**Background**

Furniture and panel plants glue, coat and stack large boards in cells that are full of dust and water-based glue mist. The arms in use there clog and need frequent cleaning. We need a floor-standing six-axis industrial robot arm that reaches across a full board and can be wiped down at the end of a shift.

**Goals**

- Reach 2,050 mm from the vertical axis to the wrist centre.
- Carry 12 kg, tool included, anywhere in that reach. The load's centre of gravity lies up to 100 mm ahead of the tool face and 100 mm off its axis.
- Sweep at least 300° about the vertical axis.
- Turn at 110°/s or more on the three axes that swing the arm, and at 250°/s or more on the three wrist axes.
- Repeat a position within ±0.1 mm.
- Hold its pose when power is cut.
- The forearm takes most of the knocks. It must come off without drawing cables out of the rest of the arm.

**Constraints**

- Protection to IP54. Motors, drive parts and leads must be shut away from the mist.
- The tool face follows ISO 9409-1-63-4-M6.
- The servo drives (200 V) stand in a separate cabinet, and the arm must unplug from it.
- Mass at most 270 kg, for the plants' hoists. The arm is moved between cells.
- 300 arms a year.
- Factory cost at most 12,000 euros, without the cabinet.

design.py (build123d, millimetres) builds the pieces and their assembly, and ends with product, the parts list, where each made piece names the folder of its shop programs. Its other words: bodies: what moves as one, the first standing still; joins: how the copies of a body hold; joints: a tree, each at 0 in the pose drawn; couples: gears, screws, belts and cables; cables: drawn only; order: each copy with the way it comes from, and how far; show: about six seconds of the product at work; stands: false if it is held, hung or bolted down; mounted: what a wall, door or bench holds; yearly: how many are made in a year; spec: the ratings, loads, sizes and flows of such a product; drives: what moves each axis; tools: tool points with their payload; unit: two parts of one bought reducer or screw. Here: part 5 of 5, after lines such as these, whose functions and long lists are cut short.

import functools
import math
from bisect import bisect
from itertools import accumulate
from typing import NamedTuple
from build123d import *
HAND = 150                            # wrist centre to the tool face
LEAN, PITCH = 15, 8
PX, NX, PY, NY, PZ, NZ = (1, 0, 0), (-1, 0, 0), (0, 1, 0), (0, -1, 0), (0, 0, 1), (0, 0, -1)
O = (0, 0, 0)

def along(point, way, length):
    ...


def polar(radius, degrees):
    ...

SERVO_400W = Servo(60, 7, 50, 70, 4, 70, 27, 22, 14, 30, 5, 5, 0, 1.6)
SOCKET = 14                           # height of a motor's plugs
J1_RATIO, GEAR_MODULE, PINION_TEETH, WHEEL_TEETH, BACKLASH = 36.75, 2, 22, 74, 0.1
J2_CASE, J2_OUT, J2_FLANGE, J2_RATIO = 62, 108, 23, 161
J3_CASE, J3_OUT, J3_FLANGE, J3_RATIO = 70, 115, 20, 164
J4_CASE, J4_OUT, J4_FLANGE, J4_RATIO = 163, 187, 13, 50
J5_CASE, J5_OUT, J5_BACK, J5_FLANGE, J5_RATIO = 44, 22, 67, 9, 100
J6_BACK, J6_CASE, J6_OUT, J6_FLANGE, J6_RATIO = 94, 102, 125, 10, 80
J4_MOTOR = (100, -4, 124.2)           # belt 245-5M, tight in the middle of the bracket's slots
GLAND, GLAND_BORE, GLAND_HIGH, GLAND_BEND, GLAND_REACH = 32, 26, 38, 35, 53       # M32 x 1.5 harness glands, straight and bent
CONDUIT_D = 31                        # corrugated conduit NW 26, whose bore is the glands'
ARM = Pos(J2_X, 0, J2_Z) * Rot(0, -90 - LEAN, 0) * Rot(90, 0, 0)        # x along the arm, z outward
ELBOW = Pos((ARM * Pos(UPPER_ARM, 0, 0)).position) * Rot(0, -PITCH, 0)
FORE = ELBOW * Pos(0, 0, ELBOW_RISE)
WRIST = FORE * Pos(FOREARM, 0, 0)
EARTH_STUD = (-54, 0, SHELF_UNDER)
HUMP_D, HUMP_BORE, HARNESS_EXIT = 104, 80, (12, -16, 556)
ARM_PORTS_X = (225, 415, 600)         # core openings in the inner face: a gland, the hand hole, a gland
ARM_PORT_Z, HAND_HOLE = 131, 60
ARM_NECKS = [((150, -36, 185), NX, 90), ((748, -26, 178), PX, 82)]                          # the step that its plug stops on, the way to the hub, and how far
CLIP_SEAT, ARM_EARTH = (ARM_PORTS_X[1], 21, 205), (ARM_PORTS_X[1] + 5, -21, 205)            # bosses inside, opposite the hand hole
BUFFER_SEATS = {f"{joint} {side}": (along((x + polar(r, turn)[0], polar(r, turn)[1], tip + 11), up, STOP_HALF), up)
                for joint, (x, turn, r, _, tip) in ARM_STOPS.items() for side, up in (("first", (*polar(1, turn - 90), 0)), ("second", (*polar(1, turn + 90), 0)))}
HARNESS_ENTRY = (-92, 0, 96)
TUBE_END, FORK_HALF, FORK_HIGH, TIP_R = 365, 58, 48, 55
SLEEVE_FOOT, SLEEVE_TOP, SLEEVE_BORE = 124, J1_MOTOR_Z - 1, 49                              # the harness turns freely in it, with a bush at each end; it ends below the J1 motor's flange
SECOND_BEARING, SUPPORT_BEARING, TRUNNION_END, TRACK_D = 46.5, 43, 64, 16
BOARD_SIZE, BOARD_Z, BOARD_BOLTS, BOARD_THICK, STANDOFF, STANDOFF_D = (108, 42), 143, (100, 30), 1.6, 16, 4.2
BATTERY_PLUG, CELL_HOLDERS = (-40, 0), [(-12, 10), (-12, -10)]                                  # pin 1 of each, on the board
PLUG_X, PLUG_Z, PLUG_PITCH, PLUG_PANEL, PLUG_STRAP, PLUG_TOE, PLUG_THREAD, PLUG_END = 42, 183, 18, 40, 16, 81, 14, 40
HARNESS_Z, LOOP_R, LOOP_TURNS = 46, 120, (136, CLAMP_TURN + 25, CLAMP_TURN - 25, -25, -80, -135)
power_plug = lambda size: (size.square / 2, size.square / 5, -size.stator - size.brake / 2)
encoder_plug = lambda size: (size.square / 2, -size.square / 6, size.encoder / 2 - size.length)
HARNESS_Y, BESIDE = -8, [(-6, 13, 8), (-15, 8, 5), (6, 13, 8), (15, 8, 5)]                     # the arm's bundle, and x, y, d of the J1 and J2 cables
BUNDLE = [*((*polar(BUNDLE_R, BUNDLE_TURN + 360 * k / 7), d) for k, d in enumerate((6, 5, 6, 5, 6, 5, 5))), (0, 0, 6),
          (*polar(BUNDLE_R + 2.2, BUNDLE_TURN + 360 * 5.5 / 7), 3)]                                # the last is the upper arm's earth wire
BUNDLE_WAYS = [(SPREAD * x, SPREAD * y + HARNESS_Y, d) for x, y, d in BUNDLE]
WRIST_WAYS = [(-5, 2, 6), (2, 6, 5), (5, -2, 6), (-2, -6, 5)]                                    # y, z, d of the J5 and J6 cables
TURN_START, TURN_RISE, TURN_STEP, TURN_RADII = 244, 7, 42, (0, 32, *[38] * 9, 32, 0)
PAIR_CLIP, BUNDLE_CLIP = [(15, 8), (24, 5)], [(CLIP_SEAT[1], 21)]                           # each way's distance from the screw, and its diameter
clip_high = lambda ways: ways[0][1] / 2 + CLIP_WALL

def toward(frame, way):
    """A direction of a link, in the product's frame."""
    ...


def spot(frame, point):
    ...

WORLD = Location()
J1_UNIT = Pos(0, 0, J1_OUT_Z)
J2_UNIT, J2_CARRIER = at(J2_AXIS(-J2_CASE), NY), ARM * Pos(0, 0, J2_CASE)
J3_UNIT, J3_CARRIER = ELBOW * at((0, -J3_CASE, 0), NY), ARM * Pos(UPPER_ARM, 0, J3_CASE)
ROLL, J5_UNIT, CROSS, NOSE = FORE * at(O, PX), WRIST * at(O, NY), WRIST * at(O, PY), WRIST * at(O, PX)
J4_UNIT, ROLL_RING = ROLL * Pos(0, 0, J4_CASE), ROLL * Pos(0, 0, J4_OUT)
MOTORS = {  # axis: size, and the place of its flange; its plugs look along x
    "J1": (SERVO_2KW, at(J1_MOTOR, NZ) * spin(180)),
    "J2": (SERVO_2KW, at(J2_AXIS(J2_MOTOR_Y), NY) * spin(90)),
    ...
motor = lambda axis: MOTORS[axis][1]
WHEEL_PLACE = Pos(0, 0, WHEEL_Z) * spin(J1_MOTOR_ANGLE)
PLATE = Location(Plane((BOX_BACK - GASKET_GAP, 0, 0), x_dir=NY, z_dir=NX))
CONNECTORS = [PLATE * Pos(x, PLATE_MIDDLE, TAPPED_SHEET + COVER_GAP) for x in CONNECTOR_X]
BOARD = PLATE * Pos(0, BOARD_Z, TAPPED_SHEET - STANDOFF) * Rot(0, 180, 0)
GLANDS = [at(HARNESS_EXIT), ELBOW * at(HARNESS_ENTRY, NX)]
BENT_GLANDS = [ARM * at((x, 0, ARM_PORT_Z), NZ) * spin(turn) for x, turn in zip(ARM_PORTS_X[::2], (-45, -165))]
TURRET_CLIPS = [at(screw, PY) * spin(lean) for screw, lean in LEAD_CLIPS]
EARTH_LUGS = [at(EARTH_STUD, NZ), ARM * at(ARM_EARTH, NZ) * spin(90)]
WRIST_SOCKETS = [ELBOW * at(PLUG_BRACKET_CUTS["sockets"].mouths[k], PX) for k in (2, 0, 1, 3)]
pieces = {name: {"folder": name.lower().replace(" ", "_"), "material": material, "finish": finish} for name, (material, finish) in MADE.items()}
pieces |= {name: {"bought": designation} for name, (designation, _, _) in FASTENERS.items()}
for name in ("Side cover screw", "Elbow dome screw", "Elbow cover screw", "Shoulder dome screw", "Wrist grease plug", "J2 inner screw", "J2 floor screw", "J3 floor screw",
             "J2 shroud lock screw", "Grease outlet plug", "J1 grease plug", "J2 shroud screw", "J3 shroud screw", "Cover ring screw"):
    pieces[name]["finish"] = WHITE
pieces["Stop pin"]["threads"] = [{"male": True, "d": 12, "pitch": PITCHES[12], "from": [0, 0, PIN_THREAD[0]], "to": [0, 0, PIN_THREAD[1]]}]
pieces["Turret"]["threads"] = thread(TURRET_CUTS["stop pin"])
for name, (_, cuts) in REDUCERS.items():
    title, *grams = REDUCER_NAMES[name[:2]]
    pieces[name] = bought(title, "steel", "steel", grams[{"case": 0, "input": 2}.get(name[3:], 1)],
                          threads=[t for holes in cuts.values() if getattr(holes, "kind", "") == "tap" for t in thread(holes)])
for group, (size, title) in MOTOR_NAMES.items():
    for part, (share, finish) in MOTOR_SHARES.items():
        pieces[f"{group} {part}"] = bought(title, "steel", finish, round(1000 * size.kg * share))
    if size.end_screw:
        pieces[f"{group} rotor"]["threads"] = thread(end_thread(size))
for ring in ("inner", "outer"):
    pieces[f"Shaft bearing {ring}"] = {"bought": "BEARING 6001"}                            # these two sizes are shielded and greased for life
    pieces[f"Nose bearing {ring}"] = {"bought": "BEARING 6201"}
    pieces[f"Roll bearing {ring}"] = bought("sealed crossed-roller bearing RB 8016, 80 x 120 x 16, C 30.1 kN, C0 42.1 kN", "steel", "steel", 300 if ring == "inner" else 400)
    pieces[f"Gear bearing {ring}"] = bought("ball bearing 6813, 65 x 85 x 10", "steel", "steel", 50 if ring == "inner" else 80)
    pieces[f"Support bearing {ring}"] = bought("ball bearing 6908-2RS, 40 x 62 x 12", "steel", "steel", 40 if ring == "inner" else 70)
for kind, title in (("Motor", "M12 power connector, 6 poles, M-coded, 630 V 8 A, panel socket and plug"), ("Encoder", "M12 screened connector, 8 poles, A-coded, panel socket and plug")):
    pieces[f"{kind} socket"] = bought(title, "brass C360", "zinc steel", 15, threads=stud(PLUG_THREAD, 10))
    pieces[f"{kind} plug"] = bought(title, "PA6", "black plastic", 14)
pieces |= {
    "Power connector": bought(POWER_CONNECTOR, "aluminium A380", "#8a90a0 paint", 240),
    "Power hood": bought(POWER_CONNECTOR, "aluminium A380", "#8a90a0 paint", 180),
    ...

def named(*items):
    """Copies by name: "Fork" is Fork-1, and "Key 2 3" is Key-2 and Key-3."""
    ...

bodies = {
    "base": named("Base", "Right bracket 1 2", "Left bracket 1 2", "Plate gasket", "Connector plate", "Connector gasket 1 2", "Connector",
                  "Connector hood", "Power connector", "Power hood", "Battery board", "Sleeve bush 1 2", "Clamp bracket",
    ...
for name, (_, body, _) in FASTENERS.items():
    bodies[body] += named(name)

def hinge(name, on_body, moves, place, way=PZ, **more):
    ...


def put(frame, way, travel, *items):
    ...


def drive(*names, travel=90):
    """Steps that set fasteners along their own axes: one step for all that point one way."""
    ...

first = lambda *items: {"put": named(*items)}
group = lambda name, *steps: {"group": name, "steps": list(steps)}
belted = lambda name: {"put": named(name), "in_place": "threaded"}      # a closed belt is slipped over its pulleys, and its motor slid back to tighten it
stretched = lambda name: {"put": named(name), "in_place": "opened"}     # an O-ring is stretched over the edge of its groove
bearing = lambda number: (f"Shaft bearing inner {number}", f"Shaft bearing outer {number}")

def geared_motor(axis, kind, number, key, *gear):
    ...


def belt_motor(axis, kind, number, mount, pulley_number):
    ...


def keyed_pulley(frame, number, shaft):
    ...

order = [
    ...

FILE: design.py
    put(WORLD, PZ, 320, "J1 motor O-ring"), put(WORLD, PZ, 360, "@J1 motor"), *drive("J1 motor screw", travel=320),
    put(WORLD, NY, 120, "J2 case O-ring"), put(WORLD, NY, 130, "J2 case", "J2 carrier"), *drive("J2 case screw"),
    put(WORLD, NY, 90, "J2 shroud"), *drive("J2 shroud screw", "J2 shroud lock screw", travel=20),
    geared_motor("J2", "Large", 2, 2, "J2 input"), put(WORLD, PY, 200, "J2 motor O-ring"), put(WORLD, PY, 320, "@J2 motor"), *drive("J2 motor screw", travel=220),
    *drive("J1 grease plug", "J1 inlet plug", "Tooling plug", travel=30), *drive("J2 grease plug", travel=220), put(WORLD, PZ, 70, "Gland 1"),
    put(WORLD, PY, 220, "Lead clip 1"), {"put": named("Lead clip 2"), "path": [[0, 10, 0], [0, 0, 25], [0, 220, 0]]}, *drive("Lead clip screw", travel=220),
    put(WORLD, NY, 60, "J2 dowel", "J2 carrier O-ring"),
    group("upper arm", first("Upper arm"), *drive("Arm hole plug", travel=30), put(ARM, NZ, 60, "Bent gland 1 2"),
          *({"put": named(f"Core plug {k}"), "path": [toward(ARM, move) for move in (along(O, way, long - 20), (0, -step[1], 0), (0, 0, 80))]}
            for k, (step, way, long) in enumerate(ARM_NECKS, 1)),
          *(put(ARM, up, 40, f"Stop buffer {k}") for k, (_, up) in enumerate(BUFFER_SEATS.values(), 3))),
    put(ARM, PZ, 90, "@upper arm"), *drive("J2 inner screw", "J2 outer screw", "J2 floor screw", travel=150),
    geared_motor("J3", "J3", 1, 3, "J3 input"),
    belt_motor("J4", "J4", 1, "Motor bracket", 1),
    group("J4 reducer", first("J4 case", "J4 output", "J4 input"), put(ROLL, NZ, 40, "Roll pulley"), *drive("Roll pulley screw")),
    group("plug bracket", first("Plug bracket"), put(ELBOW, PX, 20, "Motor socket 1 2", "Encoder socket 1 2")),
    group("elbow", first("Elbow housing"), put(ELBOW, NY, 60, "J3 case O-ring"), put(ELBOW, NY, 70, "J3 case", "J3 carrier"), *drive("J3 case screw"),
          put(ELBOW, NY, 70, "J3 shroud"), *drive("J3 shroud screw", travel=20), *drive("J3 grease plug", travel=120),
          put(ELBOW, PY, 120, "J3 motor O-ring"), put(ELBOW, PY, 200, "@J3 motor"), *drive("J3 motor screw", travel=160),
          {"put": ["@J4 motor"], "turn": {"at": spot(ELBOW, (J4_MOTOR[0] - SERVO_400W.length, 0, J4_MOTOR[2])), "axis": NY, "angle": 27},
           "path": [toward(ELBOW, (7, 0, -2)), toward(ELBOW, (0, 140, 0))]},
          put(ELBOW, PX, 80, "@J4 reducer"), *drive("J4 case screw"), belted("J4 belt"), *drive("J4 bracket screw", travel=140),
          put(ROLL, PZ, 30, "Roll spacer"), put(ROLL, PZ, 30, "Roll bearing inner", "Roll bearing outer"), put(ROLL, PZ, 50, "Roll mount"), *drive("Roll bearing screw"),
          put(ELBOW, PY, 140, "@plug bracket"), *drive("Plug bracket screw", travel=140),
          put(ELBOW, NY, 70, "Port plug"), put(ELBOW, NX, 30, "Gland 2"), stretched("Elbow dome O-ring"),
          put(ELBOW, NY, 30, "J3 dowel", "J3 carrier O-ring")),
    put(ELBOW, PY, 120, "@elbow"), *drive("J3 rib screw", "J3 floor screw", travel=150),
    *drive("Grease outlet plug"),
    put(ARM, NZ, 110, "Earth lug 2"), put(ARM, NZ, 110, "Earth washer 2"), put(ARM, NZ, 110, "Arm clip"), *drive("Arm earth stud", "Arm clip screw", travel=110),
    put(ARM, NZ, 30, "Arm plug"),
    group("collar", first("Collar"), put(ROLL, NZ, 30, "J4 dowel"), put(ROLL, PZ, 20, "Collar dowel")),
    put(ROLL, PZ, 60, "@collar"), put(ROLL, PZ, 30, "Collar washer"), *drive("Collar screw"), put(ROLL, PZ, 130, "J4 sleeve"), *drive("J4 sleeve screw"),
    # Bearings are pressed on by their inner rings; the outer rings then slide into their seats.
    group("nose shaft", first("Nose shaft"), put(NOSE, NZ, 40, *bearing(3)), put(NOSE, PZ, 40, "Nose bearing inner", "Nose bearing outer"),
          put(NOSE, NZ, 30, "Nose gear"), *drive("Nose gear pin", travel=30)),
    group("cross shaft", first("Cross shaft"), put(CROSS, NZ, 40, *bearing(1)), put(CROSS, PZ, 50, *bearing(2)), put(CROSS, PZ, 40, "Seal track")),
    group("trunnion", first("Trunnion"), put(CROSS, PZ, 70, "@cross shaft"), put(CROSS, PZ, 40, "Circlip"), put(CROSS, PZ, 40, "Cross seal"),
          put(CROSS, NZ, 30, "Cross gear"), *drive("Cross gear pin", travel=50)),
    group("wrist housing", first("Wrist housing"), *drive("Wrist grease plug", travel=20)),
    belt_motor("J5", "Wrist", 1, "Motor plate 1", 2), belt_motor("J6", "Wrist", 2, "Motor plate 2", 3),
    group("forearm", first("Fork"), put(ROLL, NZ, 30, "Fork dowel", "Screw cover"), put(ROLL, NZ, 160, "Forearm tube"), *drive("Fork screw", travel=190),
          put(ROLL, NZ, 160, "Wrist clamp"),
          put(NOSE, PZ, 130, "@wrist housing"), put(J5_UNIT, PZ, 60, "J5 case", "J5 output", "J5 input"), *drive("J5 case screw"), *drive("J5 output screw", travel=110),
          put(WRIST, PY, 110, "J5 dowel"), put(NOSE, PZ, 130, "@nose shaft"),
          put(NOSE, PZ, 40, "J6 case", "J6 output", "J6 input"), put(NOSE, PZ, 30, "End washer 3"), *drive("Nose end screw"),
          put(NOSE, PZ, 40, "Nose ring"), *drive("Nose ring screw"), put(NOSE, PZ, 30, "Flange seal"),
          put(NOSE, PZ, 30, "J6 dowel"), put(NOSE, PZ, 30, "Tool flange"), *drive("Flange screw"),
          put(CROSS, PZ, 80, "@trunnion"), *drive("Trunnion screw"), put(CROSS, PZ, 50, "Support bearing inner", "Support bearing outer"),
          put(CROSS, PZ, 50, "Bearing cap"), *drive("Cap screw"),
          *keyed_pulley(J5_UNIT, 1, "J5"), *keyed_pulley(CROSS, 2, "Cross"),
          put(J5_UNIT, PZ, 150, "@J5 motor"), put(CROSS, PZ, 150, "@J6 motor"), *drive("J5 plate screw", "J6 plate screw"), belted("J5 belt"), belted("J6 belt")),
    put(ROLL, PZ, 30, "@forearm"), *({**step, "aside": {"Screw cover-1": toward(ROLL, (0, 0, 110))}} for step in drive("Tube screw")),
    *drive("Cover ring screw", travel=30),
    put(J5_UNIT, PZ, 200, "Cover gasket 1"), put(J5_UNIT, PZ, 200, "Side cover 1"), put(CROSS, PZ, 200, "Cover gasket 2"), put(CROSS, PZ, 200, "Side cover 2"),
    *drive("Side cover screw"),
    *({"put": named(plug), "path": [toward(ELBOW, (12, 0, 0)), toward(ELBOW, (0, 140, 0))]} for plug in ("Motor plug 1", "Encoder plug 2", "Encoder plug 1", "Motor plug 2")),
    put(ELBOW, PY, 160, "Elbow gasket"), put(ELBOW, PY, 160, "Elbow cover"), *drive("Elbow cover screw"),
    put(ELBOW, PY, 200, "Elbow dome"), *drive("Elbow dome screw", travel=40),
    group("dome", first("Shoulder dome"), put(WORLD, NZ, 20, "Shelf seal")),
    put(WORLD, PY, 260, "Dome post"), put(WORLD, PY, 260, "Dome spacer 1 2 3"), put(WORLD, PY, 260, "Dome gasket"),
    put(WORLD, PY, 260, "@dome"), *drive("Shoulder dome screw", travel=260),
    group("connector plate", first("Connector plate"), put(PLATE, PZ, 30, "Standoff 1 2 3 4"), put(PLATE, PZ, 30, "Connector gasket 1 2"),
          put(PLATE, PZ, 40, "Power connector", "Power hood"), put(PLATE, PZ, 40, "Connector", "Connector hood"), *drive("Connector screw"),
          put(PLATE, NZ, 30, "Battery board"), *drive("Board screw")),
    put(WORLD, NX, 30, "Plate gasket"), put(WORLD, NX, 60, "@connector plate"), *drive("Plate screw"),
    put(WORLD, NZ, 30, "Floor gasket"), put(WORLD, NZ, 30, "Floor cover"), *drive("Floor cover screw", "Earth screw"),
    put(WORLD, NY, 60, "Right bracket 1", "Left bracket 2"), put(WORLD, PY, 60, "Right bracket 2", "Left bracket 1"), *drive("Bracket screw"),
]


# ================================================================ harness
def rounded(corners, radius):
    """The way of a cable that runs from corner to corner (body, point, radius or 0 for its own) and bends round each."""
    ways = [(b[1] - a[1]).normalized() for a, b in zip(corners, corners[1:])]
    stations = [(*corners[0][:2], ways[0])]
    for (body, corner, bend), a, b in zip(corners[1:], ways, ways[1:]):
        reach = (bend or radius) * math.tan(math.radians(a.get_angle(b)) / 2)
        stations += [(body, corner - a * reach, a), (body, corner + b * reach, b)] if reach > 1 else [(body, corner, a)]
    stations.append((*corners[-1][:2], ways[-1]))
    return [[body, [round(v, 2) for v in point], [round(v, 4) for v in way]] for body, point, way in stations]


def strand(trunk, offset):
    """The corners of one cable of a bundle, which starts at this offset from the bundle's middle."""
    ways = [(b[1] - a[1]).normalized() for a, b in zip(trunk, trunk[1:])]
    offset, corners = Vector(offset), []
    for (body, corner, bend), a, b in zip(trunk, ways[:1] + ways, ways + ways[-1:]):
        lean = offset.dot(b) / (1 + a.dot(b))
        corners.append((body, corner + offset - a * lean, bend and bend - offset.dot(b) / max(a.cross(b).length, 0.01)))
        offset -= (a + b) * lean
    return corners


def run(body, frame, *points, bend=0):
    return [(body, (frame * Pos(p)).position, bend) for p in points]


def into_plug(axis, body, plug, way, lead):
    """The last straight of a motor's cable, in the motor's own directions."""
    size = MOTORS[axis][0]
    middle = along(plug(size), PX, SOCKET / 2)
    half = (SOCKET / 2, *((7, 10) if plug is power_plug else (6, 8)))[[abs(w) for w in way].index(1)]
    return run(body, motor(axis), along(middle, way, half + lead), along(middle, way, half))


exit_x, exit_y, _ = HARNESS_EXIT
entry_x, _, entry_z = HARNESS_ENTRY
RISER_Z, LOOP_BEND = SLEEVE_FOOT - 20, 95
gland_end = lambda body, place: run(body, place, (0, 0, GLAND_HIGH))
bent_end = lambda place: run("upper arm", place, (GLAND_REACH, 0, GLAND_HIGH))
# The two free loops are long enough to reach the stops, and run in conduit that they fill to 37%; the bundle is 20 across, in a bore of 26.
# Inside the arm it lies in a woven sleeve, and is drawn in and clipped through the hand hole.
J2_LOOP = [*run("turret", WORLD, (exit_x, exit_y, 675), bend=LOOP_BEND), *run("upper arm", ARM, (365, 250, -165), (550, 180, -80), (480, 75, 115), bend=LOOP_BEND),
           *run("upper arm", BENT_GLANDS[0], (95, 0, GLAND_HIGH), bend=LOOP_BEND)]
J3_LOOP = [*run("upper arm", BENT_GLANDS[1], (205, 0, GLAND_HIGH), bend=LOOP_BEND), *run("upper arm", ARM, (575, 165, -160), bend=LOOP_BEND),
           *run("elbow", ELBOW, (-230, 115, 10), (-230, 0, entry_z), bend=LOOP_BEND)]
CONDUITS = [[*gland_end("turret", GLANDS[0]), *J2_LOOP, *bent_end(BENT_GLANDS[0])], [*bent_end(BENT_GLANDS[1]), *J3_LOOP, *gland_end("elbow", GLANDS[1])]]
ARM_RUN_Z = CLIP_SEAT[2] - clip_high(BUNDLE_CLIP)
IN_ARM = [(x, 0, z) for x, way in zip(ARM_PORTS_X[::2], (1, -1)) for z in (ARM_PORT_Z - GLAND_HIGH, ARM_RUN_Z)[::way]]
TO_ARM = [*run("base", WORLD, (0, HARNESS_Y, RISER_Z)), *run("turret", WORLD, (0, HARNESS_Y, 400), (exit_x, exit_y, 460)), *J2_LOOP, *run("upper arm", ARM, *IN_ARM[:2], bend=GLAND_BEND)]
TRUNK = [*TO_ARM, *run("upper arm", ARM, *IN_ARM[2:], bend=GLAND_BEND), *J3_LOOP, *run("elbow", ELBOW, (entry_x + 22, 0, entry_z))]
TO_SOCKETS = [*TRUNK[:-1], *run("elbow", ELBOW, (-52, 0, entry_z), (-46, 0, 112))]
# J1's 170 degrees twist the cables from the clamp in the base, round a free bend and up the sleeve, to a clip or the gland on the turret:
# over 0.7 m for J1's leads and the arm's bundle and 0.64 m for J2's, which is 270 degrees a metre at most.
# The rest of the turn round the base lets the connector plate be drawn out, to change the cells.
BASE_LOOP = run("base", WORLD, (0, 0, RISER_Z), (0, 0, HARNESS_Z), *((*polar(LOOP_R, turn), HARNESS_Z + rise) for turn, rise in zip(LOOP_TURNS, (0, 0, 0, 0, 6, 16))),
                (-95, 0, HARNESS_Z + 24), (-155, 0, HARNESS_Z + 24), bend=43)
in_base = lambda x, y: [*strand(BASE_LOOP, (x, y, 0))[:0:-1], *run("base", WORLD, (x, y, RISER_Z))]


def bundled(trunk, k):
    return [*in_base(*BUNDLE_WAYS[k][:2]), *strand(trunk, (*BUNDLE[k][:2], 0))[1:]]


def clipped(k, *ends):
    """A J1 or J2 lead: up the sleeve, and through its clip between two corners that lie so far along it."""
    x, y, _ = BESIDE[k]
    return [*in_base(x, y), *run("turret", WORLD, (x, y, 370))], run("turret", TURRET_CLIPS[k // 2], *((PAIR_CLIP[k % 2][0], end, clip_high(PAIR_CLIP)) for end in ends))


(j1_power, j1_power_clip), (j1_encoder, j1_encoder_clip) = clipped(0, -60, 38), clipped(1, -51, 28)
(j2_power, j2_power_clip), (j2_encoder, j2_encoder_clip) = clipped(2, 66, -30), clipped(3, 64, -32)

def to_socket(k, place):
    return [*bundled(TO_SOCKETS, k)[:-1], *run("elbow", ELBOW, (-36, (-14, -5, 14, 5)[place], 138)), *run("elbow", WRIST_SOCKETS[place], (0, 0, -38), (0, 0, -10))]


def from_plug(place):
    y, z, _ = WRIST_WAYS[place]
    turn = [(TURN_START + TURN_RISE * k, *polar(math.hypot(y, z) + r, math.degrees(math.atan2(z, y)) + TURN_STEP * k)) for k, r in enumerate(TURN_RADII)]
    return [*run("elbow", WRIST_SOCKETS[place], (0, 0, PLUG_END), (0, 0, PLUG_END + 8)), *run("elbow", FORE, (111, y, z)), *run("forearm", FORE, *turn, (TUBE_END + 10, *turn[-1][1:]), (420, y, z))]


# Supply, from the controller's cabinet through the two base connectors, which differ in insert, gender and coding pin:
#   motor rails   six servo drivers on a 310 V link from 3 x 200 V; rated / peak current: J1 and J2 12 / 36 A, J3 6 / 18 A, J4 2.8 / 8.4 A, J5 and J6 1.6 / 4.8 A.
#                 Power connector: a 40 A contact for each phase of J1, J2 and J3, and a 10 A contact for each of J4, J5 and J6.
#                 One cable to each motor, U V W PE: 2.5 mm2 for J1 and J2, 1 mm2 for J3 and 0.5 mm2 for the rest.
#   24 V, 4 A     one brake output of each driver, 0.9 A for J1 and J2, 0.5 A or less for the rest. Twelve contacts of the signal connector;
#                 a short loom takes the six pairs of 0.25 mm2 across to the motor cables.
#   5 V, 0.6 A    the encoder port of each driver, with its serial data pair: 24 contacts of the signal connector, and two for the windings' thermal protectors in series.
#                 One screened cable of four pairs of 0.14 mm2 to each encoder.
#   3.6 V, 0.3 mA the fused battery board keeps the turn counts; its two leads go to the signal connector and on in each encoder cable.
#   earth         from the power connector: one wire of 2.5 mm2 to the stud under the base's shelf, one in the bundle to the stud inside the upper arm,
#                 and a core in each motor cable to the motor's frame, which is screwed to the turret, elbow or fork.
# The stop buttons, gate switch and enabling switch are on the cabinet and pendant: two channels open the mains contactors, cut the drivers' torque
# and drop the 24 V, so that all six spring brakes close; a thermal protector that opens does the same. The arm has no fan and no other sensor.
# The cables are robot harness cable, with thin-wall ETFE cores in a 0.6 mm PUR sheath, for a twist of 360 degrees a metre each way; J5's and J6's part at four plugs in the elbow.
# The cabinet holds the mains breaker. The cables are drawn in with their contacts crimped on, and these latch into the plugs, which clamp them;
# of each motor's plugs only the socket is drawn
LEADS = {  # motor, plug: diameter, and the way from the base's box on
    ("J1", power_plug): (8, [*j1_power, *run("turret", WORLD, (-7, 19, 458)), *j1_power_clip, *into_plug("J1", "turret", power_plug, PZ, 51)]),
    ("J1", encoder_plug): (5, [*j1_encoder, *run("turret", WORLD, (-17, 19, 449)), *j1_encoder_clip, *into_plug("J1", "turret", encoder_plug, PZ, 77)]),
    ("J2", power_plug): (8, [*j2_power, *j2_power_clip, *into_plug("J2", "turret", power_plug, PY, 44)]),
    ("J2", encoder_plug): (5, [*j2_encoder, *j2_encoder_clip, *run("turret", WORLD, (94, 150, 524)), *into_plug("J2", "turret", encoder_plug, PY, 80)]),
    ("J3", power_plug): (6, [*bundled(TRUNK, 0), *run("elbow", ELBOW, (-52, 3, 88)), *into_plug("J3", "elbow", power_plug, PZ, 66)]),
    ("J3", encoder_plug): (5, [*bundled(TRUNK, 6), *run("elbow", ELBOW, (-54, -4, 88), (-10, -14, 76)), *into_plug("J3", "elbow", encoder_plug, PZ, 104)]),
    ("J4", power_plug): (6, [*bundled(TRUNK, 2), *run("elbow", ELBOW, (-58, 5, 101)), *into_plug("J4", "elbow", power_plug, NZ, 36)]),
    ("J4", encoder_plug): (5, [*bundled(TRUNK, 1), *run("elbow", ELBOW, (-56, 8, 95)), *into_plug("J4", "elbow", encoder_plug, NZ, 18)]),
    ("J5", power_plug): (6, to_socket(4, 0)), ("J5", encoder_plug): (5, to_socket(3, 1)),
    ("J6", power_plug): (6, to_socket(7, 2)), ("J6", encoder_plug): (5, to_socket(5, 3)),
}
FOREARM_LEADS = [
    [*from_plug(0), *run("forearm", FORE, (480, -5, 0), (552, -68, -3), (666, -68, -3)), *into_plug("J5", "forearm", power_plug, PX, 20)],
    [*from_plug(1), *run("forearm", FORE, (474, 0, 7), (552, -68, 5), (666, -68, 5)), *into_plug("J5", "forearm", encoder_plug, PX, 20)],
    [*from_plug(2), *run("forearm", FORE, (495, 5, -2)), *into_plug("J6", "forearm", power_plug, PX, 20)],
    [*from_plug(3), *run("forearm", FORE, (490, -4, -10)), *into_plug("J6", "forearm", encoder_plug, PX, 16)],
]


def from_pin(connector, x, y):
    return run("base", CONNECTORS[connector], (x, y, -18), (x, y, -44))


cables = [{"d": d, "finish": "#b4b6ba rubber", "through": rounded([*from_pin(plug is encoder_plug, 7 - 14 * (k // 2 % 2), 16 - 16 * (k // 4)), *way], 3.3 * d)}
          for k, ((_, plug), (d, way)) in enumerate(LEADS.items())]
cables += [{"d": d, "finish": "#b4b6ba rubber", "through": rounded(way, 3.1 * d)} for (_, _, d), way in zip(WRIST_WAYS, FOREARM_LEADS)]
cables += [{"d": 5, "finish": "#b4b6ba rubber", "through": rounded([*from_pin(1, 0, -25), *from_pin(0, 0, -25)[::-1]], 16)}]
cables += [{"d": CONDUIT_D, "finish": "#d8d8da plastic", "through": rounded(way, LOOP_BEND)} for way in CONDUITS]
into_lug = lambda body, place: run(body, place, (0, 34, 2.4), (0, 17, 2.4))
EARTH_WAYS = [
    [*from_pin(0, 0, 25), *run("base", WORLD, (-130, 30, 112), (-60, 110, 112), (72, 104, 112), (100, -50, 114), (EARTH_STUD[0], -80, 118)), *into_lug("base", EARTH_LUGS[0])],
    [*from_pin(0, 10, 25), *bundled([*TO_ARM, *run("upper arm", ARM, (330, 0, ARM_RUN_Z))], 8), *into_lug("upper arm", EARTH_LUGS[1])],
]
cables += [{"d": 3, "finish": "#9bb52a plastic", "through": rounded(way, 10)} for way in EARTH_WAYS]
cables += [{"d": 1.6, "finish": finish, "through": rounded([*run("base", BOARD, (x, BATTERY_PLUG[1], BOARD_THICK), (x, BATTERY_PLUG[1], 30)),
                                                            *from_pin(1, -x - 30, 25)[::-1]], 6)}
           for x, finish in ((BATTERY_PLUG[0], "red plastic"), (BATTERY_PLUG[0] + 2.5, "black plastic"))]

pressed = lambda *pairs: [[named(a)[0], named(b)[0], "press"] for a, b in pairs]
product = {
    "name": "Six-axis industrial robot arm, enclosed, 12 kg payload",
    "yearly": 300,
    "pieces": pieces,
    "bodies": bodies,
    "joins": pressed(("Gear bearing inner", "Centre gear"), ("Sleeve seal", "Turret"), ("Flange seal", "Nose ring"), ("Cross seal", "Trunnion"),
                     ("Support bearing inner", "Trunnion"), ("Nose bearing inner", "Nose shaft"), ("Seal track", "Cross shaft"),
                     *((f"Shaft bearing inner {k}", "Cross shaft" if k < 3 else "Nose shaft") for k in (1, 2, 3)),
                     ("Cross gear pin", "Cross shaft"), ("Nose gear pin", "Nose shaft"), ("Collar dowel", "Collar"), ("Fork dowel", "Fork"),
                     ("J4 dowel", "Collar"), ("J5 dowel", "J5 output"), ("J6 dowel", "J6 output"), *((f"Sleeve bush {k}", "J1 sleeve") for k in (1, 2)),
                     *((f"Dome spacer {k}", "Turret") for k in (1, 2, 3)),
                     *((f"Standoff {k}", "Connector plate") for k in (1, 2, 3, 4)),
                     ("Harness clamp", "Clamp bracket"), ("Wrist clamp", "Forearm tube"), ("Port plug", "Elbow housing"), ("Arm plug", "Upper arm"),
                     ("Core plug 1", "Upper arm"), ("Core plug 2", "Upper arm"),
                     ("J1 dowel", "J1 carrier"), ("J2 dowel", "J2 carrier"), ("J3 dowel", "J3 carrier"))
    + [["Shelf seal-1", "Shoulder dome-1", "glue"], ["Dome gasket-1", "Turret-1", "glue"]],
    # The ranges are the controller's. Buffers land within 5 degrees past both ends of J1, J2 and J3; J4, J5 and J6 have no stop.
    # The controller also narrows J2 and J3 where the arm would meet the floor or the base
    "joints": [
        hinge("J1", "base", "turret", J1_UNIT, range=[-170, 170]),
        hinge("J2", "turret", "upper arm", J2_UNIT, NZ, range=[LEAN - 80, LEAN + 165]),
        hinge("J3", "upper arm", "elbow", J3_UNIT, NZ, range=[-215, 77]),
        hinge("J4", "elbow", "forearm", ROLL_RING, range=[-180, 180]),
        hinge("J5", "forearm", "wrist", CROSS, range=[-135, 135]),
        hinge("J6", "wrist", "flange", NOSE * Pos(0, 0, J6_OUT), range=[-360, 360]),
        hinge("J1 input", "turret", "J1 input", WHEEL_PLACE),
        hinge("J1 rotor", "turret", "J1 rotor", motor("J1"), NZ),
        hinge("J2 rotor", "turret", "J2 rotor", motor("J2"), NZ),
        hinge("J3 rotor", "elbow", "J3 rotor", motor("J3"), NZ),
        hinge("J4 input", "elbow", "J4 input", J4_UNIT),
        hinge("J4 rotor", "elbow", "J4 rotor", motor("J4")),
        hinge("J5 input", "forearm", "J5 input", J5_UNIT * Pos(0, 0, J5_CASE), NZ),
        hinge("J5 rotor", "forearm", "J5 rotor", motor("J5"), NZ),
        hinge("J6 input", "wrist", "J6 input", NOSE * Pos(0, 0, J6_BACK)),
        hinge("cross shaft", "wrist", "cross shaft", CROSS * Pos(0, 0, SECOND_BEARING)),
        hinge("J6 rotor", "forearm", "J6 rotor", motor("J6")),
    ],
    # J6's belt drives through the J5 axis, so J5 turns the flange by an 80th of its own angle, and the controller takes that out
    "couples": [
        {"follows": "J1 input", "drive": "J1", "ratio": -J1_RATIO, "between": named("J1 input", "J1 carrier"), "unit": True},
        {"follows": "J1 rotor", "drive": "J1 input", "ratio": -WHEEL_TEETH / PINION_TEETH, "between": named("Pinion", "Centre gear")},
        {"follows": "J2 rotor", "drive": "J2", "ratio": J2_RATIO, "between": named("J2 input", "J2 carrier"), "unit": True},
        {"follows": "J3 rotor", "drive": "J3", "ratio": -J3_RATIO, "between": named("J3 input", "J3 carrier"), "unit": True},
        {"follows": "J4 input", "drive": "J4", "ratio": -J4_RATIO, "between": named("J4 input", "J4 output"), "unit": True},
        {"follows": "J4 rotor", "drive": "J4 input", "between": named("Motor pulley 1", "Roll pulley"), "belt": "J4 belt-1"},
        {"follows": "J5 input", "drive": "J5", "ratio": -J5_RATIO, "between": named("J5 input", "J5 output"), "unit": True},
        {"follows": "J5 rotor", "drive": "J5 input", "between": named("Motor pulley 2", "Wrist pulley 1"), "belt": "J5 belt-1"},
        {"follows": "J6 input", "drive": "J6", "ratio": -J6_RATIO, "between": named("J6 input", "J6 output"), "unit": True},
        {"follows": "cross shaft", "drive": "J6 input", "ratio": -1, "between": named("Cross gear", "Nose gear")},
        {"follows": "J6 rotor", "drive": "cross shaft", "between": named("Motor pulley 3", "Wrist pulley 2"), "belt": "J6 belt-1"},
    ],
    # Rated is the lesser of the reducer's rating and motor torque x ratio x 0.8 (0.7 for a strain wave and belt); peak is the reducer's.
    "drives": [
        {"joint": "J1", "by": named("Large stator 1", "Large rotor 1"), "rated": 940, "peak": 2450, "speed": 148, "brake": True},
        {"joint": "J2", "by": named("Large stator 2", "Large rotor 2"), "rated": 1078, "peak": 2695, "speed": 130, "brake": True},
        {"joint": "J3", "by": named("J3 stator", "J3 rotor"), "rated": 412, "peak": 1029, "speed": 165, "brake": True},
        {"joint": "J4", "by": named("J4 stator", "J4 rotor"), "rated": 51, "peak": 127, "speed": 300, "brake": True},
        {"joint": "J5", "by": named("Wrist stator 1", "Wrist rotor 1"), "rated": 52, "peak": 107, "speed": 300, "brake": True},
        {"joint": "J6", "by": named("Wrist stator 2", "Wrist rotor 2"), "rated": 29, "peak": 56, "speed": 375, "brake": True, "with": "J5"},
    ],
    "tools": [{"on": "Tool flange-1", "at": spot(WRIST, (HAND, 0, 0)), "payload_kg": 12}],
    "cables": cables,
    "order": order,
    "show": [
        {"move": {"J1": -50, "J2": 20, "J3": 30, "J5": 48}, "seconds": 1.0},
        {"move": {"J2": 50, "J3": 25, "J5": 23, "J6": 90}, "seconds": 0.8},
        {"move": {"J2": 15, "J3": 0, "J5": 83}, "seconds": 0.8},
        {"move": {"J1": 60, "J2": 35, "J3": -50, "J4": 90, "J5": -60, "J6": -120}, "seconds": 1.3},
        {"move": {"J2": 75, "J3": -35, "J4": 180, "J5": -58, "J6": 180}, "seconds": 1.1},
        {"move": {"J1": 0, "J2": 0, "J3": 0, "J4": 0, "J5": 0, "J6": 0}, "seconds": 1.2},
    ],
    "stands": False,
    "mounted": ["Base-1"],
    "spec": {"grams": 230000, "volts": 200, "ip": 54, "mates": [["Tool flange-1", "PCD 63"]]},
}
